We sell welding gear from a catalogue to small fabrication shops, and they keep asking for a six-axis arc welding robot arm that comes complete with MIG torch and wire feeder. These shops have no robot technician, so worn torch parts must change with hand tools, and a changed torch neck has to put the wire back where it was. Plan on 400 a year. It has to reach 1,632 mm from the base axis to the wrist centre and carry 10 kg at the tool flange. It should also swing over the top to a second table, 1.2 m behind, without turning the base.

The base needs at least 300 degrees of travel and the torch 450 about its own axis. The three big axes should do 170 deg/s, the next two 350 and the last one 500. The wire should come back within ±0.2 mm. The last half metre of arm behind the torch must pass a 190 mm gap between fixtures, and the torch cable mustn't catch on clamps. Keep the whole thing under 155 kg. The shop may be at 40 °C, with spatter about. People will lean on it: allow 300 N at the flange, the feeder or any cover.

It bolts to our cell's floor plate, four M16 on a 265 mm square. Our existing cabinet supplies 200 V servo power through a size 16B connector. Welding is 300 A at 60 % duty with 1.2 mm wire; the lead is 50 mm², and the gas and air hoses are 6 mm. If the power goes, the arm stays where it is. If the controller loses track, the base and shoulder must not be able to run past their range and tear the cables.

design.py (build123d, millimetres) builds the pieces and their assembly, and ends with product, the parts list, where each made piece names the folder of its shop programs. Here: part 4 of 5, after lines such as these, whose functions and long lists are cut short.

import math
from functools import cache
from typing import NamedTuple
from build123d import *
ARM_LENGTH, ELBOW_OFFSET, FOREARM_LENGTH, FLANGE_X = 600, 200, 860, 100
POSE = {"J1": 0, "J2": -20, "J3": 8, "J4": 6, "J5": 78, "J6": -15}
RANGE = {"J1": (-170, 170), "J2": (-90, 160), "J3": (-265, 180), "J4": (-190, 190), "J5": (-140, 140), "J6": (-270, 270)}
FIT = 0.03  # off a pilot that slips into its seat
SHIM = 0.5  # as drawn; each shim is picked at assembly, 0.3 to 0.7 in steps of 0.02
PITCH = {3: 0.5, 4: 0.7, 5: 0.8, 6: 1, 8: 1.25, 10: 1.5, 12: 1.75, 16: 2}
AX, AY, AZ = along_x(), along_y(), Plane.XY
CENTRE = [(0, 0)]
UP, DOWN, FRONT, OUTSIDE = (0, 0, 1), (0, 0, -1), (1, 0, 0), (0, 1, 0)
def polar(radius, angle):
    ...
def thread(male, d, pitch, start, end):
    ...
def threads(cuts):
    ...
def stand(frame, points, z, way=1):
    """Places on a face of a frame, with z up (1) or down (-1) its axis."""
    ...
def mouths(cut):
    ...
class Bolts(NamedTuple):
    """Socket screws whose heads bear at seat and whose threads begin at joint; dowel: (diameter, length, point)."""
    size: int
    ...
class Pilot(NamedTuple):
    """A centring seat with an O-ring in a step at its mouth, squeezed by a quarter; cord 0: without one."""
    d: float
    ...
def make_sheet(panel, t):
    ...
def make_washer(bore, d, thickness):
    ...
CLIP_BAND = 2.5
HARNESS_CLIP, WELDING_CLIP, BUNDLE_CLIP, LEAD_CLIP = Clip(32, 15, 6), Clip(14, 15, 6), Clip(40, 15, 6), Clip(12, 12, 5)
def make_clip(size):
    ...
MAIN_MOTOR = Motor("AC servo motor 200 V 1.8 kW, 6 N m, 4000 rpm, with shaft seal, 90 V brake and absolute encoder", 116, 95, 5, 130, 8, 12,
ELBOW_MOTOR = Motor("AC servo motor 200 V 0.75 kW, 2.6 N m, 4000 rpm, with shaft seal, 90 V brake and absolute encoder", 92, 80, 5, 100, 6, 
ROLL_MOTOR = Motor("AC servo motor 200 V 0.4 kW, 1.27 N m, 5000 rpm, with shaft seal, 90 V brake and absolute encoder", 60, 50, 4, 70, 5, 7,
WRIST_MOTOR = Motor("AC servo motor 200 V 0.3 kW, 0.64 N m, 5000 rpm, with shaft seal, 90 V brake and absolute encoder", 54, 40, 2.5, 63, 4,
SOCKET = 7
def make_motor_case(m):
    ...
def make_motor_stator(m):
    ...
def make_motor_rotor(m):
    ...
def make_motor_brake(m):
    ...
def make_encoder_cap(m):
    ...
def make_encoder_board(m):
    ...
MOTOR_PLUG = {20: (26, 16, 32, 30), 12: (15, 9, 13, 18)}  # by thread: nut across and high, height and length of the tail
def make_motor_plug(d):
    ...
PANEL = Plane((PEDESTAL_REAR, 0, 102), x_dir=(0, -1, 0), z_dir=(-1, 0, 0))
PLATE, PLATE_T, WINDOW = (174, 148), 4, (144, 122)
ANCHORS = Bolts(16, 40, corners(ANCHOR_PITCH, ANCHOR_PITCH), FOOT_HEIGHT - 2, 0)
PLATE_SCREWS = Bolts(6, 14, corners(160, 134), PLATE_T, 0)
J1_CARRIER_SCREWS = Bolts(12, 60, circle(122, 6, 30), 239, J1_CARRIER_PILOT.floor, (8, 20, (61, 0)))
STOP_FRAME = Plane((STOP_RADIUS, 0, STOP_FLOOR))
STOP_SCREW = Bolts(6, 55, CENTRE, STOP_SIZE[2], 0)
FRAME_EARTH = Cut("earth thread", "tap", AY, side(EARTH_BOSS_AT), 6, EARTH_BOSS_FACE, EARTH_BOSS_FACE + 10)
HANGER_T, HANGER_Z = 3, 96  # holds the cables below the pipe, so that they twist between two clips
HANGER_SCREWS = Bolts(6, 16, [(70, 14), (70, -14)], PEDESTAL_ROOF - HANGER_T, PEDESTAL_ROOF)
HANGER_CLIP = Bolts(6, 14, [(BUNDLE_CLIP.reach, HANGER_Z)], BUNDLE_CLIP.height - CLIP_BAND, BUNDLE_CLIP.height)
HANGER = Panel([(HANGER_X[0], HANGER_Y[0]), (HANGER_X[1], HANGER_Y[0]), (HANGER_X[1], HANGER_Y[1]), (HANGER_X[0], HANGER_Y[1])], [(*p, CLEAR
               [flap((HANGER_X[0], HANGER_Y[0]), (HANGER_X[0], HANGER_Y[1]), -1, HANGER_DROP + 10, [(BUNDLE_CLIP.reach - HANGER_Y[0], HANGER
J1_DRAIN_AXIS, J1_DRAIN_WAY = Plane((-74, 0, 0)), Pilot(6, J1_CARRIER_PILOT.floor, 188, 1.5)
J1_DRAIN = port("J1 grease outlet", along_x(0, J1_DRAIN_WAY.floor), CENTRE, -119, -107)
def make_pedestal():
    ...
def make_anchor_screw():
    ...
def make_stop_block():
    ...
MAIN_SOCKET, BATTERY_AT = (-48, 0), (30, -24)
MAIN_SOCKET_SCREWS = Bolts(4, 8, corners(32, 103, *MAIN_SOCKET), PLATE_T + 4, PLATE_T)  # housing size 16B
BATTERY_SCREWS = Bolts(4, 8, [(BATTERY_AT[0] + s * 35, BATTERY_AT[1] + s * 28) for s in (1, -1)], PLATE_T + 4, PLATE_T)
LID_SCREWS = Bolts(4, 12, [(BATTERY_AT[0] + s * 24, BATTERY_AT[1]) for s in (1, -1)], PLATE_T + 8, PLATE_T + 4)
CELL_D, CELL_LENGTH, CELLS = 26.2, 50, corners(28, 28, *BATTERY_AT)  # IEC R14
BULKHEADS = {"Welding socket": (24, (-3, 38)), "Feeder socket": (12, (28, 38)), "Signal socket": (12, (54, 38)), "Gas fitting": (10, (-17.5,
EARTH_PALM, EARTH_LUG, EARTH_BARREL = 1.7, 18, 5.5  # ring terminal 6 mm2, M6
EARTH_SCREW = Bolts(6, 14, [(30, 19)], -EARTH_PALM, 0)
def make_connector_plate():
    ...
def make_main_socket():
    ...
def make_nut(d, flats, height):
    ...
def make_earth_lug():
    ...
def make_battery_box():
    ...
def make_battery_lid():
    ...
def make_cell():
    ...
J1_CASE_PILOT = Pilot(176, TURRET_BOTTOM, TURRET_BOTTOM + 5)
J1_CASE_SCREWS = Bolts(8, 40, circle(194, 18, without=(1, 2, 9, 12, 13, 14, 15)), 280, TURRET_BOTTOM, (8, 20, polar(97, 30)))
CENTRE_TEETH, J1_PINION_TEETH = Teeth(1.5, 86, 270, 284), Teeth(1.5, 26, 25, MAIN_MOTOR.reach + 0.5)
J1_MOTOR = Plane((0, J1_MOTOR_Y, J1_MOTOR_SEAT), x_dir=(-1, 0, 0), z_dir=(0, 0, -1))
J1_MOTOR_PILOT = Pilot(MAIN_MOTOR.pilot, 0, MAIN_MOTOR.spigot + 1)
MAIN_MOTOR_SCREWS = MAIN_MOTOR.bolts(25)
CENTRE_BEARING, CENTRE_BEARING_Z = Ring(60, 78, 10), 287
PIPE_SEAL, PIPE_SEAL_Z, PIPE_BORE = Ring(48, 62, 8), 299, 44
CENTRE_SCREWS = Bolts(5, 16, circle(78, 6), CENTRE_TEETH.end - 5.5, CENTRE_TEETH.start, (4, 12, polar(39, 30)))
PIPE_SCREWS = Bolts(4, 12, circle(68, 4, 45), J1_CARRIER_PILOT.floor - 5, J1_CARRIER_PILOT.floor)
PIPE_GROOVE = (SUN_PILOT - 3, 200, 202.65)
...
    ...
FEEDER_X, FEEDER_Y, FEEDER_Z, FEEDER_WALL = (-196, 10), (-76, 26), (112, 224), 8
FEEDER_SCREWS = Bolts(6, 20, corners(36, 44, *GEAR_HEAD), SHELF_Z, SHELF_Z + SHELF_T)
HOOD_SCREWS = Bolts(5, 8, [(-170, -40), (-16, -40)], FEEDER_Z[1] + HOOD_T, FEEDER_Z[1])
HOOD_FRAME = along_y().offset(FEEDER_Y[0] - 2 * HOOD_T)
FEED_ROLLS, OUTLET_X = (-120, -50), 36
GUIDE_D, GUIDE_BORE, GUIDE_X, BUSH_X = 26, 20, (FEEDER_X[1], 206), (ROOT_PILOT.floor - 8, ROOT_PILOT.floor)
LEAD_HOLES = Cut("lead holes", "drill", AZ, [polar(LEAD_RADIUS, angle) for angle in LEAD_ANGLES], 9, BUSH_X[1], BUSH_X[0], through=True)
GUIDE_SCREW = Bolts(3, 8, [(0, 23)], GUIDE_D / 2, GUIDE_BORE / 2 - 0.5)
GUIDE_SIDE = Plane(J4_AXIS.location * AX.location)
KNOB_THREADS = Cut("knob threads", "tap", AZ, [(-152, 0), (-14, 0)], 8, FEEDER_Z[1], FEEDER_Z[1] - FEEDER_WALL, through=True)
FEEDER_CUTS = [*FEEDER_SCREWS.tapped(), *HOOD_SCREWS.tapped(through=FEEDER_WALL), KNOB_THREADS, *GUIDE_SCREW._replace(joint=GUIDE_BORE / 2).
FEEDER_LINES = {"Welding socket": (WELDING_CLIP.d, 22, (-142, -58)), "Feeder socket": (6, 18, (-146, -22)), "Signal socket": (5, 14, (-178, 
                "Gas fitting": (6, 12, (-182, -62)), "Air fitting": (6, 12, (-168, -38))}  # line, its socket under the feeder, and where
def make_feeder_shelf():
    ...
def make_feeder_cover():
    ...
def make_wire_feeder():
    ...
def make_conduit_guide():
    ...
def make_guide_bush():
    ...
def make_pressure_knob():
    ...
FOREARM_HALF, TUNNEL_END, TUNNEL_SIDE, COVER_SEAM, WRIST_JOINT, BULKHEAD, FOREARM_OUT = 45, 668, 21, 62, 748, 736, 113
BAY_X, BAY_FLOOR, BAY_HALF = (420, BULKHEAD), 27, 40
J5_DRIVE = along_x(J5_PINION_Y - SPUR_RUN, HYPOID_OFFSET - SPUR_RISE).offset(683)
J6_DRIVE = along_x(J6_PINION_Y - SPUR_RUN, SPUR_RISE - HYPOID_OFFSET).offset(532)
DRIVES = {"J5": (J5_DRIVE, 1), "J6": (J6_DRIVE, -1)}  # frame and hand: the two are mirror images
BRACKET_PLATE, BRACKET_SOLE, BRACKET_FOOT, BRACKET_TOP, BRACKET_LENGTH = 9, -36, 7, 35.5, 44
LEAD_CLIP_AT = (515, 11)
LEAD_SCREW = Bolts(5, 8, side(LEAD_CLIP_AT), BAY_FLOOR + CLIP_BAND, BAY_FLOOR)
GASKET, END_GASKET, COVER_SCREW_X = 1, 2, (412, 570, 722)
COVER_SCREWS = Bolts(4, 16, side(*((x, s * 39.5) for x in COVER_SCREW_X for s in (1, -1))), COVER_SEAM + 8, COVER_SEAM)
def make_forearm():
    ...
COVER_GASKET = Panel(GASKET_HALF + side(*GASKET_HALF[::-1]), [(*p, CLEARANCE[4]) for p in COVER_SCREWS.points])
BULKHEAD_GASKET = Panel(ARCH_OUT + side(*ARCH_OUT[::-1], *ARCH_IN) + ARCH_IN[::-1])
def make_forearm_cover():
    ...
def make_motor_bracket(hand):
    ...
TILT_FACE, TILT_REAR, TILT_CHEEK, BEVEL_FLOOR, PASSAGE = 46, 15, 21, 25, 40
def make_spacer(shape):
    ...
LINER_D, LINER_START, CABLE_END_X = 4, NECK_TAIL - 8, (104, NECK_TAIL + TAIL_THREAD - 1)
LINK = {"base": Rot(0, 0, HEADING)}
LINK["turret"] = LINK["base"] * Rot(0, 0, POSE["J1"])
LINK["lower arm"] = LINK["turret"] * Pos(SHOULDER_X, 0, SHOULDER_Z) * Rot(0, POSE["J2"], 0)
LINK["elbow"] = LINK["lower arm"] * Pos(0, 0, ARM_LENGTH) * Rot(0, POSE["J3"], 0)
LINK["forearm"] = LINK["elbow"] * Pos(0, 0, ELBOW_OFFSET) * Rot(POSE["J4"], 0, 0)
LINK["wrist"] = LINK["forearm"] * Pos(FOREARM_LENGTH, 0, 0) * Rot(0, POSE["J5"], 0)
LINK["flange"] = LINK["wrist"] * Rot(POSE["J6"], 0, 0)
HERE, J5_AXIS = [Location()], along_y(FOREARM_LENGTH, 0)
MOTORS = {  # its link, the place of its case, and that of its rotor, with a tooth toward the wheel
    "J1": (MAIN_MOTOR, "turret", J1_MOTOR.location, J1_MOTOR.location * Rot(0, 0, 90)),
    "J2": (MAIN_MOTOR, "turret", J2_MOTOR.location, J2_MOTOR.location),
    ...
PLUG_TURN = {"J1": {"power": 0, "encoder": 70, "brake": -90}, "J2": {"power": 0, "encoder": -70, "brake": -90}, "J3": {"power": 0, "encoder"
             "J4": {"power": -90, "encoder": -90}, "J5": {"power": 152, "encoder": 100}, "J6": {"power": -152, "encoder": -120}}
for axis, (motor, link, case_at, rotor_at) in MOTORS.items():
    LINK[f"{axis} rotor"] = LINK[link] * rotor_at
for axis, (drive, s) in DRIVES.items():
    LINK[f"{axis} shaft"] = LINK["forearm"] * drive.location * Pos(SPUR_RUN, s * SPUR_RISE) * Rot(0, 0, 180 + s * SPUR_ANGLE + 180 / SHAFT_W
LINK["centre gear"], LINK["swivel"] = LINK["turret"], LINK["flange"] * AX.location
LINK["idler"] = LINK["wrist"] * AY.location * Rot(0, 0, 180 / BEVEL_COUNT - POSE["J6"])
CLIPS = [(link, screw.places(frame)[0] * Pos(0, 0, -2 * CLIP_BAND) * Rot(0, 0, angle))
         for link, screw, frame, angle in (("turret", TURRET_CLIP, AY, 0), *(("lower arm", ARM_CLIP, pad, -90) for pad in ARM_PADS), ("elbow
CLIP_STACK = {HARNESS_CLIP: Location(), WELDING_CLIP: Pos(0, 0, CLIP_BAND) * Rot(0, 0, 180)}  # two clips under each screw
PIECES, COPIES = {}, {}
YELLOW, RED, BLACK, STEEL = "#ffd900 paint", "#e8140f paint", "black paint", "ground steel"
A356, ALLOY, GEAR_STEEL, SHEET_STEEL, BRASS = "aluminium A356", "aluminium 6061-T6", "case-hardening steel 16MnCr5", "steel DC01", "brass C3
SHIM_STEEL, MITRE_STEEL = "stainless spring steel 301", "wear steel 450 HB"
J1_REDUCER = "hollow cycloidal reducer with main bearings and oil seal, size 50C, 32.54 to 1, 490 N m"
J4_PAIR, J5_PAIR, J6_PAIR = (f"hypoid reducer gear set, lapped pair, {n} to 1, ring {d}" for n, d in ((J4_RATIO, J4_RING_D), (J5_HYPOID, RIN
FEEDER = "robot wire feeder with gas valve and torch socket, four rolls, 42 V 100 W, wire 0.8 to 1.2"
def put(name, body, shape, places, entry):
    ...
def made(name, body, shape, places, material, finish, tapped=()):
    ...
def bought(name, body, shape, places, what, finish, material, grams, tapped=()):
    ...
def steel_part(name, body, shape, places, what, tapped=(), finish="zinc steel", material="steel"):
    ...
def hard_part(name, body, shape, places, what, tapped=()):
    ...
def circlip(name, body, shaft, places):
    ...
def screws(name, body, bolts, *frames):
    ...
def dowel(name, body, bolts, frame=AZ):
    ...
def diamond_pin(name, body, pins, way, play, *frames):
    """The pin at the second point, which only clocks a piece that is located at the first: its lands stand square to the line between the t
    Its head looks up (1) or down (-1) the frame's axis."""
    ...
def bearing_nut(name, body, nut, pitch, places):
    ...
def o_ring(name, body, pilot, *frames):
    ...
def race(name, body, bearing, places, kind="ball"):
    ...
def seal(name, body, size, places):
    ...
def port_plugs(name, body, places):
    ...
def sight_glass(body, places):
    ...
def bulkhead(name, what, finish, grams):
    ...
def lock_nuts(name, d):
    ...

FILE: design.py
def motor_part(name, m):
    """One part of every servo motor of that size."""
    def socket_threads(*names):
        return [thread(True, d, 1, at.origin, at.origin + at.z_dir * SOCKET) for key, (d, at) in m.sockets.items() if key in names]

    part = name.rpartition("motor ")[2]
    make, finish, material, density, tapped = {
        "case": (make_motor_case, BLACK, "aluminium", 2.7, socket_threads("power", "brake")), "stator": (make_motor_stator, "copper", "steel", 7.6, ()),
        "rotor": (make_motor_rotor, STEEL, "steel", 7.8, threads(m.end_hole)), "brake": (make_motor_brake, "zinc steel", "steel", 7, ()),
        "encoder cap": (make_encoder_cap, "#f01810 plastic", "PBT-GF30", 1.5, socket_threads("encoder")), "encoder board": (make_encoder_board, "green plastic", "FR4", 2, ())}[part]
    return [copy for axis, (motor, link, at, _) in MOTORS.items() if motor is m
            for copy in bought(name, f"{axis} rotor" if part == "rotor" else link, make(m), HERE if part == "rotor" else [at], m.rating, finish, material, density * make(m).volume / 1000, tapped)]


def plug_place(axis, socket):
    motor, link, at, _ = MOTORS[axis]
    d, seat = motor.sockets[socket]
    return d, link, at * seat.location * Rot(0, 0, PLUG_TURN[axis][socket])


def motor_plugs(name, socket, size, what, grams):
    spots = [plug_place(axis, socket) for axis in MOTORS if socket in PLUG_TURN[axis]]
    return [copy for d, link, at in spots if d == size
            for copy in bought(name, link, make_motor_plug(d), [at], what, "black plastic", "PA6-GF30", grams, [thread(False, d, 1, (0, 0, 1), (0, 0, SOCKET))])]


def clip(name, body, size, at):
    return bought(name, body, make_clip(size), [at], f"rubber-lined P-clip {size.d} x {size.width}, M{size.screw}", "zinc steel", "steel", 0.8 * size.d)


def arm_clips(name, size):
    return [copy for link, at in CLIPS for copy in clip(name, link, size, at * CLIP_STACK[size])]


def draw_screw(r):
    return Bolts(r.motor.end_thread, r.draw_screw, CENTRE, r.nose, r.motor.reach)


def on_shafts(how, name, *more):
    return [copy for axis in ("J5", "J6") for copy in how(name, f"{axis} shaft", *more)]


def on_rotors(how, name, *more):
    return [copy for axis in DRIVES for copy in how(name, f"{axis} rotor", *more)]


def shaft_place(axis, x):
    """A place on a wrist shaft, x from the elbow."""
    return [Pos(0, 0, x - MOTORS[axis][2].position.X)]


# ---------------------------------------------------------------- cables
def spot(link, at, way):
    return [link, tuple((LINK[link] * Pos(*at)).position), tuple(Plane(LINK[link] * Plane((0, 0, 0), z_dir=way).location).z_dir)]


def into_plug(axis, socket):
    d, link, at = plug_place(axis, socket)
    _, _, high, tail = MOTOR_PLUG[d]
    return spot(link, (at * Pos(tail, 0, high)).position, -Plane(at).x_dir)


def through_clip(k, size=HARNESS_CLIP):
    link, at = CLIPS[k]
    return spot(link, (at * CLIP_STACK[size] * Pos(0, size.reach, size.height)).position, Plane(at).x_dir)


ARCH_R, ARCH_TURN = math.hypot(*BUNDLE_AT) / 2, Rot(0, 0, math.degrees(math.atan2(BUNDLE_AT[1], BUNDLE_AT[0])))
ARCH = [ARCH_TURN * Pos(ARCH_R, 0, z) * Rot(0, angle, 0) * Pos(-ARCH_R, 0, 0) * ARCH_TURN.inverse()
        for z, angle in (*((ARCH_Z, 45 * k) for k in range(5)), (BUNDLE_Z - BUNDLE_CLIP.width / 2, 180))]
WELDING_LOOP = [spot("base", (0, -63, 148), (1, -0.4, 0.1)), spot("base", (88, -77, 99), (0.5, 0.3, -1)), spot("base", (67, -37, 34), (-1, 0.6, -0.4)), spot("base", (24, -10, 41), (-1, 0.4, 0.7))]
PIPE_SLEEVE = [spot("base", (0, 0, HANGER_Z - BUNDLE_CLIP.width / 2), (0, 0, 1)), spot("base", (0, 0, ARCH_Z - 20), (0, 0, 1))]  # greased braid, held by the lower clip alone


def up_the_pipe(source, depth, d, x, y):
    """From a socket of the connector plate through the middle of J1 and over the arch to the turret's clip, at (x, y) in the bundle."""
    start, foot, bend = PANEL.from_local_coords((*source, -depth)), Vector(x, y, HANGER_Z - BUNDLE_CLIP.width / 2), 3 * d + 8
    way = Vector(1, (y - start.Y) / 100, 0).normalized()
    low = foot - (way + UP) * bend
    dip = [spot("base", (start + low) / 2, (low - start).normalized() * 3.4 - way - FRONT), spot("base", low, way), spot("base", low + (way * 0.7 + Vector(UP) * 0.3) * bend, way + UP)]
    return [spot("base", start, FRONT), *(WELDING_LOOP if d == WELDING_CLIP.d else dip), spot("base", foot, UP), *(spot("turret", (at * Pos(x, y)).position, Plane(at).z_dir) for at in ARCH)]


SLEEVE = [through_clip(0), spot("turret", (146, 188, 304), (0.6, 0.35, 0.72)), spot("lower arm", (-4, 206, 0), (0.1, 0, 1)), through_clip(1), through_clip(2),
          spot("lower arm", (52, 170, 548), (0.8, -0.25, 0.5)), spot("elbow", (200, 148, -22), (0.96, -0.25, 0.15)), spot("elbow", (292, 112, 28), (0, -0.45, 0.9)),
          spot("elbow", (205, 82, 74), (-1, -0.2, 0)), through_clip(3)]
WELDING_RUN = [spot("turret", (-99, 51, 314), (-0.1, 0.9, -1)), spot("turret", (-96, 95, 296), (0.3, 1, 0)), spot("turret", (-26, 147, 306), (1, 0.2, 0)), through_clip(0, WELDING_CLIP),
               spot("turret", (130, 184, 342), (0.3, 0.65, 0.7)), spot("lower arm", (-26, 244, 0), (0, 0, 1)), through_clip(1, WELDING_CLIP), through_clip(2, WELDING_CLIP),
               spot("lower arm", (40, 200, 556), (0.95, 0, 0.3)), spot("elbow", (208, 172, -32), (0.96, -0.25, 0.15)), spot("elbow", (318, 120, 30), (0, -0.45, 0.9)),
               spot("elbow", (250, 62, 58), (-0.85, -0.1, -0.5)), through_clip(3, WELDING_CLIP), spot("elbow", (82, 68, 44), (-0.6, 0, 0.8))]  # in free air, beside the sleeve


def to_the_elbow(x, y):
    u, v, _ = (ARCH[-1] * Pos(x, y)).position
    return [spot("turret", (u, v + 26, 300 + v / 4), (0, 1, -0.4)), spot("turret", (u + 22, 134, 258 + v / 2), (0.7, 0.6, -0.45)),
            spot("turret", (-4, 154 + x / 2, 259 + y / 2), (1, 0, 0)), *SLEEVE, spot("elbow", (100, 74 + y / 4, 70 + x / 4), (-1, 0, 0.3))]


def behind_the_casing(x, y):
    return [*to_the_elbow(x, y), spot("elbow", (48 + x / 2, 40, 102 + y / 2), (0, -1, 0.1))]


def through_j4(x, y, hole):
    """Between the guide tube and the spindle to a hole of the bush; the loop behind the spindle holds 15 of slack for the twist."""
    u, v = LEAD_HOLES.points[hole]
    return [*to_the_elbow(x, y), spot("elbow", (36, 62, 130 + v), (-0.4, -0.2, 0.9)), spot("elbow", (30, u + 18, ELBOW_OFFSET + v - 14), (0.3, -0.65, 0.7)),
            spot("elbow", (60, u, ELBOW_OFFSET + v), (1, 0, 0)), *(spot("forearm", (along, u, v), (1, 0, 0)) for along in (BUSH_X[0], GUIDE_X[1])), spot("forearm", (330, 18, v * 0.55), (1, 0, 0))]


def in_the_bay(rise):
    """Through the lead clip and on past the J6 motor's bracket."""
    return [spot("forearm", (x, BAY_FLOOR + LEAD_CLIP.height, LEAD_CLIP_AT[1] + LEAD_CLIP.reach + rise), (1, 0, 0)) for x in (LEAD_CLIP_AT[0], J6_DRIVE.origin.X + BRACKET_PLATE)]


# The torch cable is 67 longer than the straight way, and lies in a loose coil in the forearm's tunnel. J5 draws the coil out, and at 140 degrees the cable still bends at 3 diameters.
# The ribbed conduit only guards it in the open: it hangs on the swivel, and its rear end slides freely in the tunnel.
TORCH_CABLE_D, CONDUIT_D, CONDUIT_START = 15, 30, 600
COIL_X, COIL_Y, COIL_R, COIL_PITCH = 320, -5, 16, 156
COIL = [spot("forearm", (COIL_X + COIL_PITCH * k / 8, COIL_Y + y, z), (COIL_PITCH / math.tau, -z, y)) for k in range(13) for y, z in [polar(COIL_R, 225 + 45 * k)]]
CONDUIT = [spot("forearm", (CONDUIT_START, COIL_Y, COIL_R), (1, 0, 0)), spot("forearm", (TUNNEL_END - 2, -4, 20), (1, 0, 0.2)), spot("forearm", (780, -2, 44), (1, 0, 0)), spot("wrist", (TILT_REAR, 0, 0), (1, 0, 0))]


def harness():
    def cable(d, through, finish="black rubber"):
        return {"d": d, "finish": finish, "through": through}

    runs = {  # diameter and the way from the turret's clip
        ("J1", "power"): (10, lambda x, y: [spot("turret", (-80, -4, 305), (0.5, -1, -0.2)), spot("turret", (-86, -81, 371), (-0.2, -0.5, 1))]),
        ("J1", "encoder"): (5, lambda x, y: [spot("turret", (-102, -7, 322), (-0.2, -1, 0)), spot("turret", (-108, -70, 326), (0, -1, 0)), spot("turret", (-92, -118, 380), (0.1, -0.1, 1)),
                                             spot("turret", (-70, -118, 465), (0.3, 0.1, 1))]),
        ("J1", "brake"): (5, lambda x, y: [spot("turret", (-71, -5, 321), (0.2, -1, 0))]),
        ("J2", "power"): (10, lambda x, y: [spot("turret", (-62, 36, 311), (1, 0.2, -0.4)), spot("turret", (13, 26, 330), (1, -0.3, 0.2)), spot("turret", (112, -24, 352), (0.8, -0.6, 0))]),
        ("J2", "encoder"): (5, lambda x, y: [spot("turret", (-54, 35, 323), (1, 0, 0)), spot("turret", (6, 24, 337), (1, -0.3, 0.1)), spot("turret", (92, -70, 318), (0.1, -1, -0.1)),
                                             spot("turret", (92, -135, 350), (0.1, -0.6, 0.8))]),
        ("J2", "brake"): (5, lambda x, y: [spot("turret", (-56, 41, 325), (1, 0, 0.1)), spot("turret", (8, 28, 345), (1, -0.2, 0.2))]),
        ("J3", "power"): (8, lambda x, y: [*behind_the_casing(x, y), spot("elbow", (60, 4, 50), (0, 0, -1)), spot("elbow", (58, 9, -50), (-0.1, 0, -1)), spot("elbow", (24, 4, -84), (-1, -0.3, 0))]),
        ("J3", "encoder"): (5, lambda x, y: [*behind_the_casing(x, y), spot("elbow", (50, -30, 160), (0, -0.8, 0.6)), spot("elbow", (54, -72, 135), (0, 0, -1)), spot("elbow", (60, -70, -30), (0, 0, -1))]),
        ("J3", "brake"): (5, lambda x, y: [*behind_the_casing(x, y), spot("elbow", (68, -4, 50), (0, 0, -1)), spot("elbow", (66, -4, -30), (0, 0, -1))]),
        ("J4", "power"): (6.5, lambda x, y: [*behind_the_casing(x, y), spot("elbow", (60, 14, 66), (0.3, 0, -1))]),
        ("J4", "encoder"): (5, lambda x, y: [*behind_the_casing(x, y), spot("elbow", (64, 16, 40), (0.1, 0, -1))]),
        ("J5", "power"): (6.5, lambda x, y: [*through_j4(x, y, 1), spot("forearm", (424, 35, 22), (1, 0, 0.1)), *in_the_bay(2.6),
                                           spot("forearm", (573, 50, 0), (0, 0, -1)), spot("forearm", (589, 43, -25), (1, 0, -0.6))]),
        ("J5", "encoder"): (5, lambda x, y: [*through_j4(x, y, 0), spot("forearm", (424, 33, 15), (1, 0, 0.1)), *in_the_bay(-3.3), spot("forearm", (580, 31, -2), (0, -0.1, -1))]),
        ("J6", "power"): (6.5, lambda x, y: [*through_j4(x, y, 2), spot("forearm", (424, 41, 27), (1, 0.1, 0.1))]),
        ("J6", "encoder"): (5, lambda x, y: [*through_j4(x, y, 3), spot("forearm", (398, 39, 18), (1, 0.4, 0.2))])}
    cables, angle = [], 270
    for k, (plug, (d, run)) in enumerate(runs.items()):  # side by side round the rim of the bundle
        radius = (BUNDLE_CLIP.d - 1 - d) / 2
        half = math.degrees(math.asin(d / 2 / radius))
        x, y = polar(radius, angle - half)
        angle -= 2 * half + 1
        cables.append(cable(d, [*up_the_pipe((MAIN_SOCKET[0] + 10 * (k % 3 - 1), 12 * (k // 3) - 30), 10, d, x, y), *run(x, y), into_plug(*plug)]))
    for k, (name, (d, _, (u, v))) in enumerate(FEEDER_LINES.items()):
        x, y = polar(10 if k else 0, 105 - 40 * k)
        run = WELDING_RUN if d == WELDING_CLIP.d else to_the_elbow(x, y)
        cables.append(cable(d, [*up_the_pipe(BULKHEADS[name][1], 12 - PLATE_T, d, x, y), *run, spot("elbow", (20, 72 + y / 2, 102 + x), (-1, 0, 0)),
                                spot("elbow", (u + 50, 72 + y / 2, 96 + x), (-1, 0, -0.3)), spot("elbow", (u, v + 48, 38), (0, -1, 0)), spot("elbow", (u, v, FEEDER_Z[0] - 26), (0, 0, 1))]))
    box_end = BATTERY_SCREWS.seat - CELL_LENGTH - 3
    cables.append(cable(3, [spot("base", PANEL.from_local_coords((*BATTERY_AT, box_end)), (1, 0, 0)), spot("base", PANEL.from_local_coords((-10, -34, box_end - 25)), (0, 1, 0)),
                            spot("base", PANEL.from_local_coords((MAIN_SOCKET[0], -37, -10)), (-1, 0, 0))]))
    cables.append(cable(4.5, [spot("base", PANEL.from_local_coords((MAIN_SOCKET[0], 32, -10)), (1, 0, 0)), spot("base", PANEL.from_local_coords((10, 16, -42)), (0, -1, 0)),
                              spot("base", PANEL.from_local_coords((66, 19, -22)), (-1, 0, 0)),
                              spot("base", PANEL.from_local_coords((EARTH_SCREW.points[0][0] + EARTH_LUG, EARTH_SCREW.points[0][1], -EARTH_BARREL / 2)), (0, 1, 0))], "green plastic"))
    in_the_guide = [spot("elbow", (OUTLET_X, 0, ELBOW_OFFSET), (1, 0, 0)), spot("forearm", (GUIDE_X[1], 0, 0), (1, 0, 0))]
    return [*cables, cable(HARNESS_CLIP.d - 0.5, SLEEVE, "#9a9aa8 plastic"), cable(BUNDLE_CLIP.d - 0.5, PIPE_SLEEVE), cable(CONDUIT_D, [*CONDUIT, spot("flange", (FLANGE_X - 14, 0, 0), (1, 0, 0))]),
            cable(TORCH_CABLE_D, [*in_the_guide, *COIL, *CONDUIT, spot("flange", (CABLE_END_X[0], 0, 0), (1, 0, 0))])]


# ---------------------------------------------------------------- order of assembly
def copies(*names):
    """Copies by name: a piece's name gives all of them, and (name, first, last) a run."""
    found = []
    for name in names:
        if isinstance(name, tuple):
            found += [f"{name[0]}-{k}" for k in range(name[1], name[2] + 1)]
        else:
            found += [name] if name in COPIES else [copy for copy in COPIES if copy.rpartition("-")[0] == name]
    return found


def heading(copy, way):
    return tuple(Plane(COPIES[copy][1] * Plane((0, 0, 0), z_dir=way).location).z_dir)


def fit(*names, way=UP, travel=80):
    """One step; way is the side it comes from, in the first copy's own frame."""
    found = copies(*names)
    return [{"put": found, "from": heading(found[0], way), "travel": travel}]


def moves(*legs):
    """A way out in straight legs: (copy, way in its frame, how far)."""
    return [tuple(Vector(heading(copy, way)) * far) for copy, way, far in legs]


def fit_each(*names, **how):
    return [step for name in names for step in fit(name, **how)]


def fit_bearing(name, k=1, **how):
    return fit(f"{name} outer ring-{k}", f"{name} inner ring-{k}", **how)


def bench(name, steps, way=UP, travel=150):
    """A group that is built aside, then put in; way in the frame of its first copy."""
    return [{"group": name, "steps": [{"put": steps[0]["put"]}, *steps[1:]]}, {"put": [f"@{name}"], "from": heading(steps[0]["put"][0], way), "travel": travel}]


def fit_motor(size, k=1, **how):
    return fit(*(f"{size} motor {part}-{k}" for part in ("case", "stator", "rotor", "brake", "encoder cap", "encoder board")), **how)


def share(name, k, count):
    """The k-th lot of that many copies."""
    return name, count * (k - 1) + 1, count * k


def wrist_drive(axis, k):
    shaft = fit(f"{axis} drive shaft") + fit(f"Shaft key-{k}", way=FRONT) + fit(f"Shaft wheel-{k}", way=DOWN) + fit_bearing("Shaft bearing", 2 * k - 1, way=DOWN) + fit_bearing("Shaft bearing", 2 * k, travel=220)
    motor = (fit_motor("Wrist", k) + fit_each(f"Wrist motor O-ring-{k}", f"Motor pinion-{k}", f"Motor pinion washer-{k}", f"Motor pinion screw-{k}")
             + fit_each(f"Small power plug-{k + 1}", f"Encoder plug-{k + 4}", travel=10))
    case = fit(f"Gear case-{k}") + fit(f"Shaft seal-{k}", way=DOWN)
    drive = (fit(f"{axis} motor bracket") + fit_each(f"Gear case dowel-{k}", f"Gear case diamond dowel-{k}") + bench(f"{axis} drive shaft", shaft)
             + bench(f"{axis} motor", motor, DOWN) + fit(share("Wrist motor screw", k, 4), travel=130)
             + bench(f"{axis} gear case", case, travel=220) + fit(share("Gear case screw", k, 3)) + fit(f"Shaft coupling-{k}"))
    return fit_each(f"Bracket dowel-{k}", f"Bracket diamond dowel-{k}") + bench(f"{axis} drive", drive, FRONT) + fit(share("Bracket screw", k, 2), travel=100)


def wrist_pinion(axis, k):
    return bench(f"{axis} pinion", fit(f"{axis} hypoid pinion") + fit_bearing("Pinion bearing", 2 * k - 1, way=DOWN, travel=100) + fit_each(f"Pinion sleeve-{k}", f"Pinion spacer-{k}", way=DOWN, travel=100)
                 + fit_bearing("Pinion bearing", 2 * k, way=DOWN) + fit(f"Pinion nut-{k}", way=DOWN), DOWN)

def assembly_order():
    base = ([{"put": ["Pedestal-1"]}] + bench("cable hanger", fit_each("Cable hanger", "Bundle clip-1", "Hanger clip screw", "Hanger nut"), DOWN, 80)
            + fit_each("Hanger screw", "Frame earth screw", "Anchor screw", "Stop block", "Stop screw", "J1 carrier dowel", "Grease way O-ring")
            + bench("J1 reducer", fit("J1 reducer carrier", "J1 reducer case", "J1 reducer sun") + fit("J1 case dowel")
                    + bench("cable pipe", fit("Cable pipe") + fit("Pipe O-ring", travel=130), DOWN) + fit("Pipe screw"))
            + fit_each("Carrier screw washer", "J1 carrier screw", travel=140) + bench("centre gear", fit_each("Centre gear", "Centre gear dowel"))
            + fit("Centre gear screw", travel=140) + fit_bearing("Centre bearing") + fit("J1 case O-ring")
            + bench("turret", fit_each("Turret", "Pipe seal", "Stop dog", "Stop dog screw")) + fit("J1 case screw") + fit("J1 motor O-ring", way=DOWN)
            + bench("J1 motor", fit_motor("Main", 1) + fit_each("J1 pinion", "Pinion washer", "Pinion screw"), DOWN) + fit("J1 motor screw", travel=230)
            + bench("cable guard", fit_each("Cable guard", "Bundle clip-2", "Bundle clip screw", "Bundle clip nut"), travel=100) + fit("Cable guard screw"))
    arm = (fit_each("J2 carrier O-ring", "J2 carrier dowel")
           + bench("lower arm", fit("Lower arm") + [step for j in ("J2", "J3") for step in fit(f"{j} case O-ring", way=DOWN) + fit(f"{j} case dowel")
                                                     + fit(f"{j} reducer case", f"{j} reducer carrier", way=DOWN) + fit(f"{j} case screw")]
                   + bench("bumper", fit("Bumper core") + fit("Bumper", way=DOWN)) + fit_each("Bumper screw", "Arm grease plug", "Cable plate", "Cable plate screw"), OUTSIDE)
           + fit("J2 clamp ring", way=DOWN, travel=240) + fit("J2 carrier screw", travel=240) + fit("J2 motor O-ring", way=DOWN)
           + bench("J2 motor", fit_motor("Main", 2) + fit_each("J2 input gear", "J2 draw screw"), DOWN, 280) + fit("J2 motor screw", travel=230))
    elbow = (fit("J3 carrier O-ring", way=DOWN) + bench("elbow casing", fit_each("Elbow casing", "J3 carrier dowel"), (0, -1, 0), 80)
             + fit("J3 clamp ring", way=DOWN, travel=160) + fit("J3 carrier screw", travel=160) + fit("J3 motor O-ring", way=DOWN)
             + bench("J3 motor", fit_motor("Elbow") + fit_each("J3 input gear", "J3 draw screw"), DOWN, 200) + fit("J3 motor screw", travel=160)
             + fit("J4 mesh shim") + bench("J4 spindle", fit_each("J4 spindle", "Forearm dowel", "J4 ring dowel") + fit_bearing("J4 front bearing", way=DOWN, travel=130))
             + fit("J4 ring gear", way=DOWN, travel=110) + fit("J4 front seal", way=DOWN) + fit_each("Forearm inner O-ring", "Forearm outer O-ring")
             + bench("forearm", fit("Forearm") + fit("Guide bush", way=DOWN), FRONT, 80) + fit("Forearm screw", travel=160)
             + bench("J4 cover", fit_each("J4 cover", "J4 cover O-ring"), DOWN) + fit("J4 cover screw") + fit_bearing("J4 rear bearing", way=DOWN) + fit_each("J4 nut", "J4 rear seal", "J4 motor O-ring", way=DOWN)
             + bench("J4 pinion", fit("J4 hypoid pinion") + fit_bearing("J4 pinion bearing", 2, way=DOWN) + fit("J4 pinion spacer", way=DOWN)
                     + fit_bearing("J4 pinion bearing", 1, way=DOWN) + fit("J4 pinion circlip"), DOWN, 100)
             + fit("J4 thrust ring", way=DOWN) + fit_motor("Roll", way=DOWN) + fit("J4 motor screw", travel=140) + fit_each(*copies("J4 oil plug"), travel=30))
    j5 = (fit_bearing("J5 bearing", way=DOWN) + fit("Retainer O-ring", way=DOWN) + fit("Bearing retainer-1") + fit("Wrist seal-1", way=DOWN) + fit("J5 retainer screw")
          + bench("J5 hub", fit_each("J5 hub", "Idler seal") + fit_bearing("Idler bearing", way=DOWN) + fit("J5 ring dowel") + fit("Tilt dowel", way=DOWN), DOWN)
          + fit_each("J5 mesh shim", "J5 ring gear", "J5 ring screw"))
    forearm = (fit_each("Lead clip", "Lead clip screw") + wrist_drive("J5", 1) + wrist_drive("J6", 2) + fit_each("Pinion seal", "Wrist dowel", "Wrist diamond dowel")
               + bench("wrist housing", fit("Wrist housing") + j5 + wrist_pinion("J5", 1) + wrist_pinion("J6", 2) + fit_each("Pinion thrust ring", "Pinion O-ring", way=DOWN), FRONT)
               + fit("Wrist inner screw", travel=180) + fit("Wrist outer screw", travel=35) + fit("Cover gasket") + fit("Bulkhead gasket", way=FRONT) + fit("Forearm cover", way=OUTSIDE) + fit("Forearm cover screw"))
    wrist = (bench("idler", fit_each("Idler bevel", "Mitre shim"), DOWN) + fit_each("Idler sleeve", "J6 mesh shim") + [{"put": copies("Idler key"), "path": moves(("Idler key-1", FRONT, 3.7), ("Idler key-1", UP, 60))}]
             + fit("J6 ring gear") + fit("Idler nut", way=DOWN) + fit_bearing("Cover bearing") + fit("Wrist cover O-ring")
             + fit("Wrist cover", way=OUTSIDE) + fit("Wrist cover screw") + fit("Tilt housing", way=(0, -1, 0)) + fit_each("Tilt screw", "Wrist ring", "J6 unit shim")
             + bench("J6 unit", fit("J6 housing") + fit_bearing("J6 bearing") + fit("J6 spindle", way=DOWN) + fit_each("Flange dowel", "Flange", "Flange screw"))
             + fit("Bearing retainer-2") + fit("Wrist seal-2", way=DOWN) + fit("J6 retainer screw"))
    wiring = (bench("connector plate", fit_each("Connector plate", "Main socket", "Main socket screw", *BULKHEADS, "Battery box", "Battery box screw",
                                                "Welding socket nut", "Socket nut", "Fitting nut", "Earth lug", "Earth screw", "Earth nut"))
              + fit_each("Connector plate screw", "Cell", "Battery lid", "Battery lid screw")
              + fit_each(*copies("Power plug", "Brake plug", "Small power plug-1", ("Encoder plug", 1, 4)), travel=8)
              + fit_each(*copies("Harness clip", "Welding lead clip", "Clip screw", "J1 grease plug", "Outlet plug", "J6 grease plug", "Sight glass"), "Wrist oil plug", travel=30)
              + fit("Elbow guard", way=DOWN, travel=140) + fit_each("Guard front screw", "Guard side screw"))
    welding = (bench("wire feeder", fit_each("Wire feeder", "Pressure knob", "Conduit guide", "Guide screw") + fit("Feeder shelf", way=DOWN) + fit("Feeder screw") + fit("Feeder cover", way=DOWN) + fit("Feeder cover screw"), (-1, 0, 0), 200)
               + fit("Shelf screw")
               + fit_each(("Tool dowel", 1, 2), "Flange insulator")
               + bench("torch body", fit("Torch body") + fit(("Tool dowel", 3, 4), way=DOWN) + fit_bearing("Swivel bearing", way=DOWN) + fit_each("Swivel sleeve", "Collar dowel", "Insulating bush"))
               + fit_each("Torch screw", "Torch collar", "Collar screw")
               + bench("neck", fit("Torch neck") + [{"put": ["Neck insulation-1"], "along": "Torch neck-1"}, bench("jacket", fit_each("Neck socket", "Neck jacket"))[0],
                                                    {"put": ["@jacket"], "along": "Neck insulation-1"}] + fit("Neck key", way=FRONT) + fit("Torch cable end", way=DOWN))
               + [{"put": copies("Neck nut"), "path": moves(("Neck nut-1", UP, 66), ("Gas nozzle-1", UP, 100))}]
               + [{"put": copies("Neck liner"), "in_place": "threaded"}] + fit_each("Tip holder", "Contact tip") + fit("Gas nozzle", "Nozzle insert"))
    return base + arm + elbow + forearm + wrist + wiring + welding


def hinge(name, on, moves, frame=AZ):
    at = Plane(LINK[moves] * frame.location)
    joint = {"name": name, "type": "hinge", "on": on, "moves": moves, "at": tuple(at.origin), "axis": tuple(at.z_dir)}
    return joint | ({"range": [end - POSE[name] for end in RANGE[name]]} if name in RANGE else {})


def pressed(*pairs):
    return [[copies(a)[0], copies(b)[0], "press"] for a, b in pairs]


def seated(bearing, k, housing, shaft):
    return pressed((f"{bearing} outer ring-{k}", housing), (f"{bearing} inner ring-{k}", shaft))


if __name__ == "__main__":
    assembly = Compound(children=[
        *made("Pedestal", "base", make_pedestal(), HERE, "ductile iron", "#403a3e paint"),  # Pedestal
        *steel_part("Anchor screw", "base", make_anchor_screw(), ANCHORS.places(), "socket head anchor screw M16, drawn down to the floor", [thread(True, ANCHORS.size, PITCH[ANCHORS.size], (0, 0, 0), (0, 0, -ANCHORS.seat))], "blackened steel"),  # Anchor screw
        *made("Stop block", "base", make_stop_block(), [STOP_FRAME.location], "alloy steel 42CrMo4", "blackened steel"),  # Stop block
        *screws("Stop screw", "base", STOP_SCREW, STOP_FRAME),  # Stop screw
        *screws("Frame earth screw", "base", Bolts(FRAME_EARTH.d, 8, FRAME_EARTH.points, FRAME_EARTH.top, FRAME_EARTH.bottom), AY),  # Frame earth screw
        *made("Cable hanger", "base", make_sheet(HANGER, HANGER_T), [Pos(0, 0, HANGER_SCREWS.seat)], SHEET_STEEL, "zinc steel"),  # Cable hanger
        *screws("Hanger screw", "base", HANGER_SCREWS),  # Hanger screw
        *clip("Bundle clip", "base", BUNDLE_CLIP, HANGER_CLIP.places(AX)[0] * Pos(0, 0, -CLIP_BAND) * Rot(0, 0, 90)),  # Bundle clip
        *screws("Hanger clip screw", "base", HANGER_CLIP, AX),  # Hanger clip screw
        *put("Hanger nut", "base", make_nut(6, 10, 5.2), stand(AX, HANGER_CLIP.points, HANGER_CLIP.joint + HANGER_T), {"bought": "ISO4032 M6"}),  # Hanger nut
        *made("Connector plate", "base", make_connector_plate(), [PANEL.location], "mild steel S235", BLACK),  # Connector plate
        *screws("Connector plate screw", "base", PLATE_SCREWS, PANEL),  # Connector plate screw
        *bought("Main socket", "base", make_main_socket(), [PANEL.location], "heavy-duty connector, bulkhead housing 16B with inserts, 250 V 40 A power and signal contacts", "grey paint", "aluminium", 340),  # Main socket
        *screws("Main socket screw", "base", MAIN_SOCKET_SCREWS, PANEL),  # Main socket screw
        *bulkhead("Welding socket", "welding cable panel socket 35-50, 350 A, its contact in an insulating body", "black plastic", 90),  # Welding socket
        *bulkhead("Feeder socket", "panel socket M12, T-coded (IEC 61076-2-111), 4 poles, 63 V 12 A", "nickel", 18),  # Feeder socket
        *bulkhead("Signal socket", "panel socket M12, A-coded (IEC 61076-2-101), 8 poles, 30 V 2 A", "nickel", 18),  # Signal socket
        *bulkhead("Gas fitting", "bulkhead hose fitting M10x1 for 6 mm hose", "brass", 14),  # Gas fitting
        *bulkhead("Air fitting", "bulkhead hose fitting M10x1 for 6 mm hose", "brass", 14),  # Air fitting
        *lock_nuts("Welding socket nut", 24),  # Welding socket nut
        *lock_nuts("Socket nut", 12),  # Socket nut
        *lock_nuts("Fitting nut", 10),  # Fitting nut
        *bought("Earth lug", "base", make_earth_lug(), stand(PANEL, EARTH_SCREW.points, 0, -1), "bare ring terminal 6 mm2, M6", "tin", "copper", 3),  # Earth lug
        *screws("Earth screw", "base", EARTH_SCREW, PANEL),  # Earth screw
        *put("Earth nut", "base", make_nut(6, 10, 5.2), stand(PANEL, EARTH_SCREW.points, PLATE_T), {"bought": "ISO4032 M6"}),  # Earth nut
        *bought("Battery box", "base", make_battery_box(), [PANEL.location], "panel battery box for four C cells, 6 V, with leads and 0.1 A resettable fuse", "black plastic", "ABS", 90, threads(LID_SCREWS.tapped())),  # Battery box
        *screws("Battery box screw", "base", BATTERY_SCREWS, PANEL),  # Battery box screw
        *bought("Cell", "base", make_cell(), stand(PANEL, CELLS[::2], LID_SCREWS.joint - CELL_LENGTH) + stand(PANEL, CELLS[1::2], LID_SCREWS.joint, -1), "alkaline cell LR14 (C) 1.5 V", "dark grey plastic", "steel", 66),  # Cell
        *bought("Battery lid", "base", make_battery_lid(), [PANEL.location], "lid with contact bridges for the panel battery box", "black plastic", "ABS", 18),  # Battery lid
        *screws("Battery lid screw", "base", LID_SCREWS, PANEL),  # Battery lid screw
        *bought("J1 reducer carrier", "base", make_j1_carrier(), HERE, J1_REDUCER, "blackened steel", "steel", 7300, threads(J1_CARRIER_CUTS)),  # J1 reducer carrier
        *bought("J1 reducer case", "turret", make_j1_case(), HERE, J1_REDUCER, BLACK, "steel", 6600, threads(J1_CASE_SCREWS.tapped())),  # J1 reducer case
        *bought("J1 reducer sun", "centre gear", make_j1_sun(), HERE, J1_REDUCER, STEEL, "steel", 700, threads(CENTRE_SCREWS.tapped())),  # J1 reducer sun
        *steel_part("Carrier screw washer", "base", make_washer(*BONDED_SEAL), J1_CARRIER_HOLES.places(), "bonded seal M12, 12.7 x 18 x 1.5, nitrile"),  # Carrier screw washer
        *screws("J1 carrier screw", "base", J1_CARRIER_SCREWS),  # J1 carrier screw
        *dowel("J1 carrier dowel", "base", J1_CARRIER_SCREWS),  # J1 carrier dowel
        *o_ring("Grease way O-ring", "base", J1_DRAIN_WAY, J1_DRAIN_AXIS),  # Grease way O-ring
        *[copy for link, outlet in (("base", J1_DRAIN), ("turret", J2_OUTLET), ("elbow", J3_OUTLET)) for copy in port_plugs("Outlet plug", link, mouths(outlet))],  # Outlet plug
        *made("Cable pipe", "base", make_cable_pipe(), HERE, "steel C45", STEEL),  # Cable pipe
        *o_ring("Pipe O-ring", "base", Pilot(PIPE_GROOVE[0], sum(PIPE_GROOVE[1:]) / 2 - 0.75, PIPE_GROOVE[2])),  # Pipe O-ring
        *screws("Pipe screw", "base", PIPE_SCREWS),  # Pipe screw
        *made("Centre gear", "centre gear", make_centre_gear(), HERE, GEAR_STEEL, STEEL),  # Centre gear
        *screws("Centre gear screw", "centre gear", CENTRE_SCREWS),  # Centre gear screw
        *diamond_pin("Centre gear dowel", "centre gear", CENTRE_SCREWS.clocking(), -1, FIT),  # Centre gear dowel
        *race("Centre bearing outer ring", "turret", CENTRE_BEARING, stand(AZ, CENTRE, CENTRE_BEARING_Z)),  # Centre bearing outer ring
        *race("Centre bearing inner ring", "centre gear", CENTRE_BEARING, stand(AZ, CENTRE, CENTRE_BEARING_Z)),  # Centre bearing inner ring
        *made("Turret", "turret", make_turret(), HERE, A356, YELLOW),  # Turret
        *o_ring("J1 case O-ring", "turret", J1_CASE_PILOT),  # J1 case O-ring
        *screws("J1 case screw", "turret", J1_CASE_SCREWS),  # J1 case screw
        *diamond_pin("J1 case dowel", "turret", J1_CASE_SCREWS.clocking(), 1, FIT),  # J1 case dowel
        *seal("Pipe seal", "turret", PIPE_SEAL, stand(AZ, CENTRE, PIPE_SEAL_Z + PIPE_SEAL.width, -1)),  # Pipe seal
        *port_plugs("J1 grease plug", "turret", mouths(J1_PORT) + mouths(J1_VENT)),  # J1 grease plug
        *made("Cable guard", "turret", make_sheet(CABLE_GUARD, CABLE_GUARD_T), stand(AY, CENTRE, CABLE_GUARD_Y), "mild steel S235", YELLOW),  # Cable guard
        *screws("Cable guard screw", "turret", CABLE_GUARD_SCREWS, AY),  # Cable guard screw
        *clip("Bundle clip", "turret", BUNDLE_CLIP, BUNDLE_SCREW.places(AY)[0] * Pos(0, 0, -CLIP_BAND) * Rot(0, 0, 90)),  # Bundle clip
        *screws("Bundle clip screw", "turret", BUNDLE_SCREW, AY),  # Bundle clip screw
        *put("Bundle clip nut", "turret", make_nut(6, 10, 5.2), stand(AY, BUNDLE_SCREW.points, CABLE_GUARD_SCREWS.seat), {"bought": "ISO4032 M6"}),  # Bundle clip nut
        *made("Stop dog", "turret", make_stop_dog(), stand(AZ, DOG_AT, 0), "alloy steel 42CrMo4", "blackened steel"),  # Stop dog
        *screws("Stop dog screw", "turret", DOG_SCREW, DOG_SIDE),  # Stop dog screw
        *motor_part("Main motor case", MAIN_MOTOR),  # Main motor case
        *motor_part("Main motor stator", MAIN_MOTOR),  # Main motor stator
        *motor_part("Main motor rotor", MAIN_MOTOR),  # Main motor rotor
        *motor_part("Main motor brake", MAIN_MOTOR),  # Main motor brake
        *motor_part("Main motor encoder cap", MAIN_MOTOR),  # Main motor encoder cap
        *motor_part("Main motor encoder board", MAIN_MOTOR),  # Main motor encoder board
        *motor_part("Elbow motor case", ELBOW_MOTOR),  # Elbow motor case
        *motor_part("Elbow motor stator", ELBOW_MOTOR),  # Elbow motor stator
        *motor_part("Elbow motor rotor", ELBOW_MOTOR),  # Elbow motor rotor
        *motor_part("Elbow motor brake", ELBOW_MOTOR),  # Elbow motor brake
        *motor_part("Elbow motor encoder cap", ELBOW_MOTOR),  # Elbow motor encoder cap
        *motor_part("Elbow motor encoder board", ELBOW_MOTOR),  # Elbow motor encoder board
        *motor_part("Roll motor case", ROLL_MOTOR),  # Roll motor case
        *motor_part("Roll motor stator", ROLL_MOTOR),  # Roll motor stator
        *motor_part("Roll motor rotor", ROLL_MOTOR),  # Roll motor rotor
        *motor_part("Roll motor brake", ROLL_MOTOR),  # Roll motor brake
        *motor_part("Roll motor encoder cap", ROLL_MOTOR),  # Roll motor encoder cap
        *motor_part("Roll motor encoder board", ROLL_MOTOR),  # Roll motor encoder board
        *motor_part("Wrist motor case", WRIST_MOTOR),  # Wrist motor case
        *motor_part("Wrist motor stator", WRIST_MOTOR),  # Wrist motor stator
        *motor_part("Wrist motor rotor", WRIST_MOTOR),  # Wrist motor rotor
        *motor_part("Wrist motor brake", WRIST_MOTOR),  # Wrist motor brake
        *motor_part("Wrist motor encoder cap", WRIST_MOTOR),  # Wrist motor encoder cap
        *motor_part("Wrist motor encoder board", WRIST_MOTOR),  # Wrist motor encoder board
        *motor_plugs("Power plug", "power", 20, "angled keyed motor plug, 4 poles, 250 V 30 A", 70),  # Power plug
        *motor_plugs("Small power plug", "power", 12, "angled plug M12, M-coded (IEC 61076-2-111), 5 poles and earth, 630 V 8 A", 12),  # Small power plug
        *motor_plugs("Brake plug", "brake", 12, "angled plug M12, S-coded (IEC 61076-2-111), 2 poles and earth, 630 V 12 A", 12),  # Brake plug
        *motor_plugs("Encoder plug", "encoder", 12, "angled screened plug M12, A-coded (IEC 61076-2-101), 8 poles, 30 V 2 A", 12),  # Encoder plug
        *o_ring("J1 motor O-ring", "turret", J1_MOTOR_PILOT, J1_MOTOR),  # J1 motor O-ring
        *screws("J1 motor screw", "turret", MAIN_MOTOR_SCREWS, J1_MOTOR),  # J1 motor screw
        *made("J1 pinion", "J1 rotor", make_j1_pinion(), HERE, GEAR_STEEL, STEEL),  # J1 pinion
        *steel_part("Pinion washer", "J1 rotor", make_washer(8.4, 24, 2), [Pos(0, 0, J1_PINION_TEETH.end)], "large washer ISO 7093 M8"),  # Pinion washer
        *screws("Pinion screw", "J1 rotor", Bolts(MAIN_MOTOR.end_thread, 16, CENTRE, J1_PINION_TEETH.end + 2, MAIN_MOTOR.reach)),  # Pinion screw
        *bought("J2 reducer carrier", "turret", make_reducer_carrier(J2_REDUCER), [J2_AXIS.location], J2_REDUCER.rating, "blackened steel", "steel", 0.52 * J2_REDUCER.grams, threads(J2_REDUCER.carrier_screws.tapped())),  # J2 reducer carrier
        *bought("J2 reducer case", "lower arm", make_reducer_case(J2_REDUCER), [AY.location], J2_REDUCER.rating, BLACK, "steel", 0.48 * J2_REDUCER.grams),  # J2 reducer case
        *hard_part("J2 input gear", "J2 rotor", make_input_gear(J2_REDUCER), HERE, J2_REDUCER.rating),  # J2 input gear
        *screws("J2 draw screw", "J2 rotor", draw_screw(J2_REDUCER)),  # J2 draw screw
        *made("J2 clamp ring", "turret", make_sheet(*J2_REDUCER.clamp_ring), stand(J2_AXIS, CENTRE, J2_REDUCER.carrier_screws.seat), "steel C45", "steel"),  # J2 clamp ring
        *screws("J2 carrier screw", "turret", J2_REDUCER.carrier_screws, J2_AXIS),  # J2 carrier screw
        *dowel("J2 carrier dowel", "turret", J2_REDUCER.carrier_screws, J2_AXIS),  # J2 carrier dowel
        *o_ring("J2 carrier O-ring", "turret", J2_REDUCER.carrier_groove, J2_AXIS),  # J2 carrier O-ring
        *screws("J2 case screw", "lower arm", J2_REDUCER.case_screws, AY),  # J2 case screw
        *diamond_pin("J2 case dowel", "lower arm", J2_REDUCER.case_screws.clocking(), -1, FIT, AY),  # J2 case dowel
        *o_ring("J2 case O-ring", "lower arm", J2_REDUCER.case_seat, AY),  # J2 case O-ring
        *o_ring("J2 motor O-ring", "turret", J2_REDUCER.motor_seat, J2_AXIS),  # J2 motor O-ring
        *screws("J2 motor screw", "turret", MAIN_MOTOR_SCREWS, J2_MOTOR),  # J2 motor screw
        *made("Lower arm", "lower arm", make_lower_arm(), HERE, A356, YELLOW),  # Lower arm
        *bought("Bumper", "lower arm", make_bumper(), [BUMPER_FRAME.location], "hollow rubber stop buffer 40 x 30, bore 28, 90 Shore A", "black rubber", "rubber NR", 22),  # Bumper
        *made("Bumper core", "lower arm", make_bumper_core(), [BUMPER_FRAME.location], "structural steel S355", "blackened steel"),  # Bumper core
        *screws("Bumper screw", "lower arm", BUMPER_SCREW, BUMPER_FRAME),  # Bumper screw
        *port_plugs("Arm grease plug", "lower arm", [at for p in ARM_PORTS for at in mouths(p)]),  # Arm grease plug
        *made("Cable plate", "lower arm", make_cable_plate(), [pad.location for pad in ARM_PADS], SHEET_STEEL, YELLOW),  # Cable plate
        *screws("Cable plate screw", "lower arm", CABLE_PLATE_SCREWS, *ARM_PADS),  # Cable plate screw
        *arm_clips("Harness clip", HARNESS_CLIP),  # Harness clip
        *arm_clips("Welding lead clip", WELDING_CLIP),  # Welding lead clip
        *screws("Clip screw", "turret", TURRET_CLIP, AY),  # Clip screw
        *screws("Clip screw", "lower arm", ARM_CLIP, *ARM_PADS),  # Clip screw
        *screws("Clip screw", "elbow", ELBOW_CLIP, AY),  # Clip screw
        *bought("J3 reducer carrier", "elbow", make_reducer_carrier(J3_REDUCER), [AY.location], J3_REDUCER.rating, "blackened steel", "steel", 0.52 * J3_REDUCER.grams, threads(J3_REDUCER.carrier_screws.tapped())),  # J3 reducer carrier
        *bought("J3 reducer case", "lower arm", make_reducer_case(J3_REDUCER), [J3_AXIS.location], J3_REDUCER.rating, BLACK, "steel", 0.48 * J3_REDUCER.grams),  # J3 reducer case
        *hard_part("J3 input gear", "J3 rotor", make_input_gear(J3_REDUCER), HERE, J3_REDUCER.rating),  # J3 input gear
        *screws("J3 draw screw", "J3 rotor", draw_screw(J3_REDUCER)),  # J3 draw screw
        *made("J3 clamp ring", "elbow", make_sheet(*J3_REDUCER.clamp_ring), stand(AY, CENTRE, J3_REDUCER.carrier_screws.seat), "steel C45", "steel"),  # J3 clamp ring
        *screws("J3 carrier screw", "elbow", J3_REDUCER.carrier_screws, AY),  # J3 carrier screw
        *diamond_pin("J3 carrier dowel", "elbow", J3_REDUCER.carrier_screws.clocking(), 1, FIT, AY),  # J3 carrier dowel
        *o_ring("J3 carrier O-ring", "elbow", J3_REDUCER.carrier_groove, AY),  # J3 carrier O-ring
        *screws("J3 case screw", "lower arm", J3_REDUCER.case_screws, J3_AXIS),  # J3 case screw
        *diamond_pin("J3 case dowel", "lower arm", J3_REDUCER.case_screws.clocking(), -1, FIT, J3_AXIS),  # J3 case dowel
        *o_ring("J3 case O-ring", "lower arm", J3_REDUCER.case_seat, J3_AXIS),  # J3 case O-ring
        *o_ring("J3 motor O-ring", "elbow", J3_REDUCER.motor_seat, AY),  # J3 motor O-ring
        *screws("J3 motor screw", "elbow", J3_MOTOR_SCREWS, J3_MOTOR),  # J3 motor screw
        *made("Elbow casing", "elbow", make_elbow_casing(), HERE, A356, YELLOW),  # Elbow casing
        *sight_glass("elbow", mouths(J4_GLASS)),  # Sight glass
        *port_plugs("J4 oil plug", "elbow", mouths(J4_PORT) + mouths(J4_DRAIN)),  # J4 oil plug
        *made("Elbow guard", "elbow", make_elbow_guard(), [GUARD_FRAME.location], "structural steel S355", YELLOW),  # Elbow guard
        *screws("Guard front screw", "elbow", GUARD_FRONT_SCREWS, AX),  # Guard front screw
        *screws("Guard side screw", "elbow", GUARD_SIDE_SCREW, AY),  # Guard side screw
        *o_ring("J4 motor O-ring", "elbow", J4_MOTOR_PILOT, J4_MOTOR),  # J4 motor O-ring
        *screws("J4 motor screw", "elbow", J4_MOTOR_SCREWS, J4_MOTOR),  # J4 motor screw
        *hard_part("J4 hypoid pinion", "J4 rotor", make_j4_pinion(), HERE, J4_PAIR),  # J4 hypoid pinion
        *race("J4 pinion bearing outer ring", "elbow", J4_PINION_BEARING, [J4_MOTOR.offset(z).location for z in J4_PINION_SEATS], "angular contact"),  # J4 pinion bearing outer ring
        *race("J4 pinion bearing inner ring", "J4 rotor", J4_PINION_BEARING, [Pos(0, 0, z) for z in J4_PINION_SEATS], "angular contact"),  # J4 pinion bearing inner ring
        *made("J4 pinion spacer", "elbow", make_spacer(J4_SPACER), [J4_MOTOR.location], "steel C45", "steel"),  # J4 pinion spacer
        *made("J4 thrust ring", "elbow", make_spacer(J4_THRUST_RING), [J4_MOTOR.location], "steel C45", "steel"),  # J4 thrust ring
        *circlip("J4 pinion circlip", "J4 rotor", J4_PINION_BEARING.bore, stand(AZ, CENTRE, J4_PINION_SEATS[0], -1)),  # J4 pinion circlip
        *made("J4 mesh shim", "elbow", make_sheet(J4_MESH_SHIM, SHIM), stand(J4_AXIS, CENTRE, J4_FRONT_X - SHIM), SHIM_STEEL, "stainless steel"),  # J4 mesh shim

        *bearing_nut("J4 nut", "forearm", J4_NUT, 2, stand(AX, CENTRE, J4_REAR_X - J4_NUT.width)),  # J4 nut
        *o_ring("Forearm inner O-ring", "forearm", ROOT_PILOT, AX),  # Forearm inner O-ring
        *o_ring("Forearm outer O-ring", "forearm", ROOT_GROOVE, AX),  # Forearm outer O-ring
        *hard_part("J4 ring gear", "forearm", make_j4_ring(), [AX.location], J4_PAIR),  # J4 ring gear
        *diamond_pin("J4 ring dowel", "forearm", J4_RING_SCREWS.clocking(), -1, FIT, AX),  # J4 ring dowel
        *made("J4 spindle", "forearm", make_j4_spindle(), [AX.location], "alloy steel 42CrMo4", STEEL, J4_SPINDLE.threads),  # J4 spindle
        *race("J4 front bearing outer ring", "elbow", J4_FRONT_BEARING, stand(J4_AXIS, CENTRE, J4_FRONT_X), "angular contact"),  # J4 front bearing outer ring
        *race("J4 front bearing inner ring", "forearm", J4_FRONT_BEARING, stand(AX, CENTRE, J4_FRONT_X), "angular contact"),  # J4 front bearing inner ring
        *race("J4 rear bearing outer ring", "elbow", J4_REAR_BEARING, stand(J4_AXIS, CENTRE, J4_REAR_X), "angular contact"),  # J4 rear bearing outer ring
        *race("J4 rear bearing inner ring", "forearm", J4_REAR_BEARING, stand(AX, CENTRE, J4_REAR_X), "angular contact"),  # J4 rear bearing inner ring
        *seal("J4 front seal", "elbow", J4_FRONT_SEAL, stand(J4_AXIS, CENTRE, CASING_FRONT - 0.5, -1)),  # J4 front seal
        *seal("J4 rear seal", "elbow", J4_REAR_SEAL, stand(J4_AXIS, CENTRE, J4_COVER_SCREWS.seat + 0.5)),  # J4 rear seal
        *made("J4 cover", "elbow", make_j4_cover(), [J4_AXIS.location], ALLOY, BLACK),  # J4 cover
        *o_ring("J4 cover O-ring", "elbow", J4_COVER_PILOT, J4_AXIS),  # J4 cover O-ring
        *screws("J4 cover screw", "elbow", J4_COVER_SCREWS, J4_AXIS),  # J4 cover screw
        *made("Feeder shelf", "elbow", make_feeder_shelf(), [Pos(0, 0, SHELF_Z)], "mild steel S235", BLACK),  # Feeder shelf
        *screws("Shelf screw", "elbow", SHELF_SCREWS),  # Shelf screw
        *bought("Wire feeder", "elbow", make_wire_feeder(), HERE, FEEDER, BLACK, "aluminium", 4600, threads(FEEDER_CUTS)),  # Wire feeder
        *bought("Pressure knob", "elbow", make_pressure_knob(), mouths(KNOB_THREADS), "fluted pressure knob 22 x 40 with M8 stud", "#8c8080 plastic", "PA6", 22, [thread(True, 8, PITCH[8], (0, 0, 0), (0, 0, -8))]),  # Pressure knob
        *screws("Feeder screw", "elbow", FEEDER_SCREWS),  # Feeder screw
        *made("Conduit guide", "elbow", make_conduit_guide(), [J4_AXIS.location], "acetal (POM)", "black plastic"),  # Conduit guide
        *screws("Guide screw", "elbow", GUIDE_SCREW, GUIDE_SIDE),  # Guide screw
        *made("Feeder cover", "elbow", make_feeder_cover(), [HOOD_FRAME.location], SHEET_STEEL, RED),  # Feeder cover
        *screws("Feeder cover screw", "elbow", HOOD_SCREWS),  # Feeder cover screw
        *made("Forearm", "forearm", make_forearm(), HERE, A356, YELLOW),  # Forearm
        *made("Guide bush", "forearm", make_guide_bush(), [AX.location], "PTFE", "white plastic"),  # Guide bush
        *screws("Forearm screw", "forearm", ROOT_SCREWS, AX),  # Forearm screw
        *dowel("Forearm dowel", "forearm", ROOT_SCREWS, AX),  # Forearm dowel
        *clip("Lead clip", "forearm", LEAD_CLIP, LEAD_SCREW.places(AY)[0] * Pos(0, 0, -CLIP_BAND) * Rot(0, 0, 180)),  # Lead clip
        *screws("Lead clip screw", "forearm", LEAD_SCREW, AY),  # Lead clip screw
        *made("Forearm cover", "forearm", make_forearm_cover(), HERE, A356, YELLOW),  # Forearm cover
        *screws("Forearm cover screw", "forearm", COVER_SCREWS, AY),  # Forearm cover screw
        *made("Cover gasket", "forearm", make_sheet(COVER_GASKET, GASKET), stand(AY, CENTRE, COVER_SEAM), "rubber NBR", "black rubber"),  # Cover gasket
        *made("Bulkhead gasket", "forearm", make_sheet(BULKHEAD_GASKET, END_GASKET), stand(AX, CENTRE, BULKHEAD - END_GASKET), "rubber NBR", "black rubber"),  # Bulkhead gasket
        *made("J5 motor bracket", "forearm", make_motor_bracket(1), [J5_DRIVE.location], ALLOY, "aluminium"),  # J5 motor bracket
        *made("J6 motor bracket", "forearm", make_motor_bracket(-1), [J6_DRIVE.location], ALLOY, "aluminium"),  # J6 motor bracket
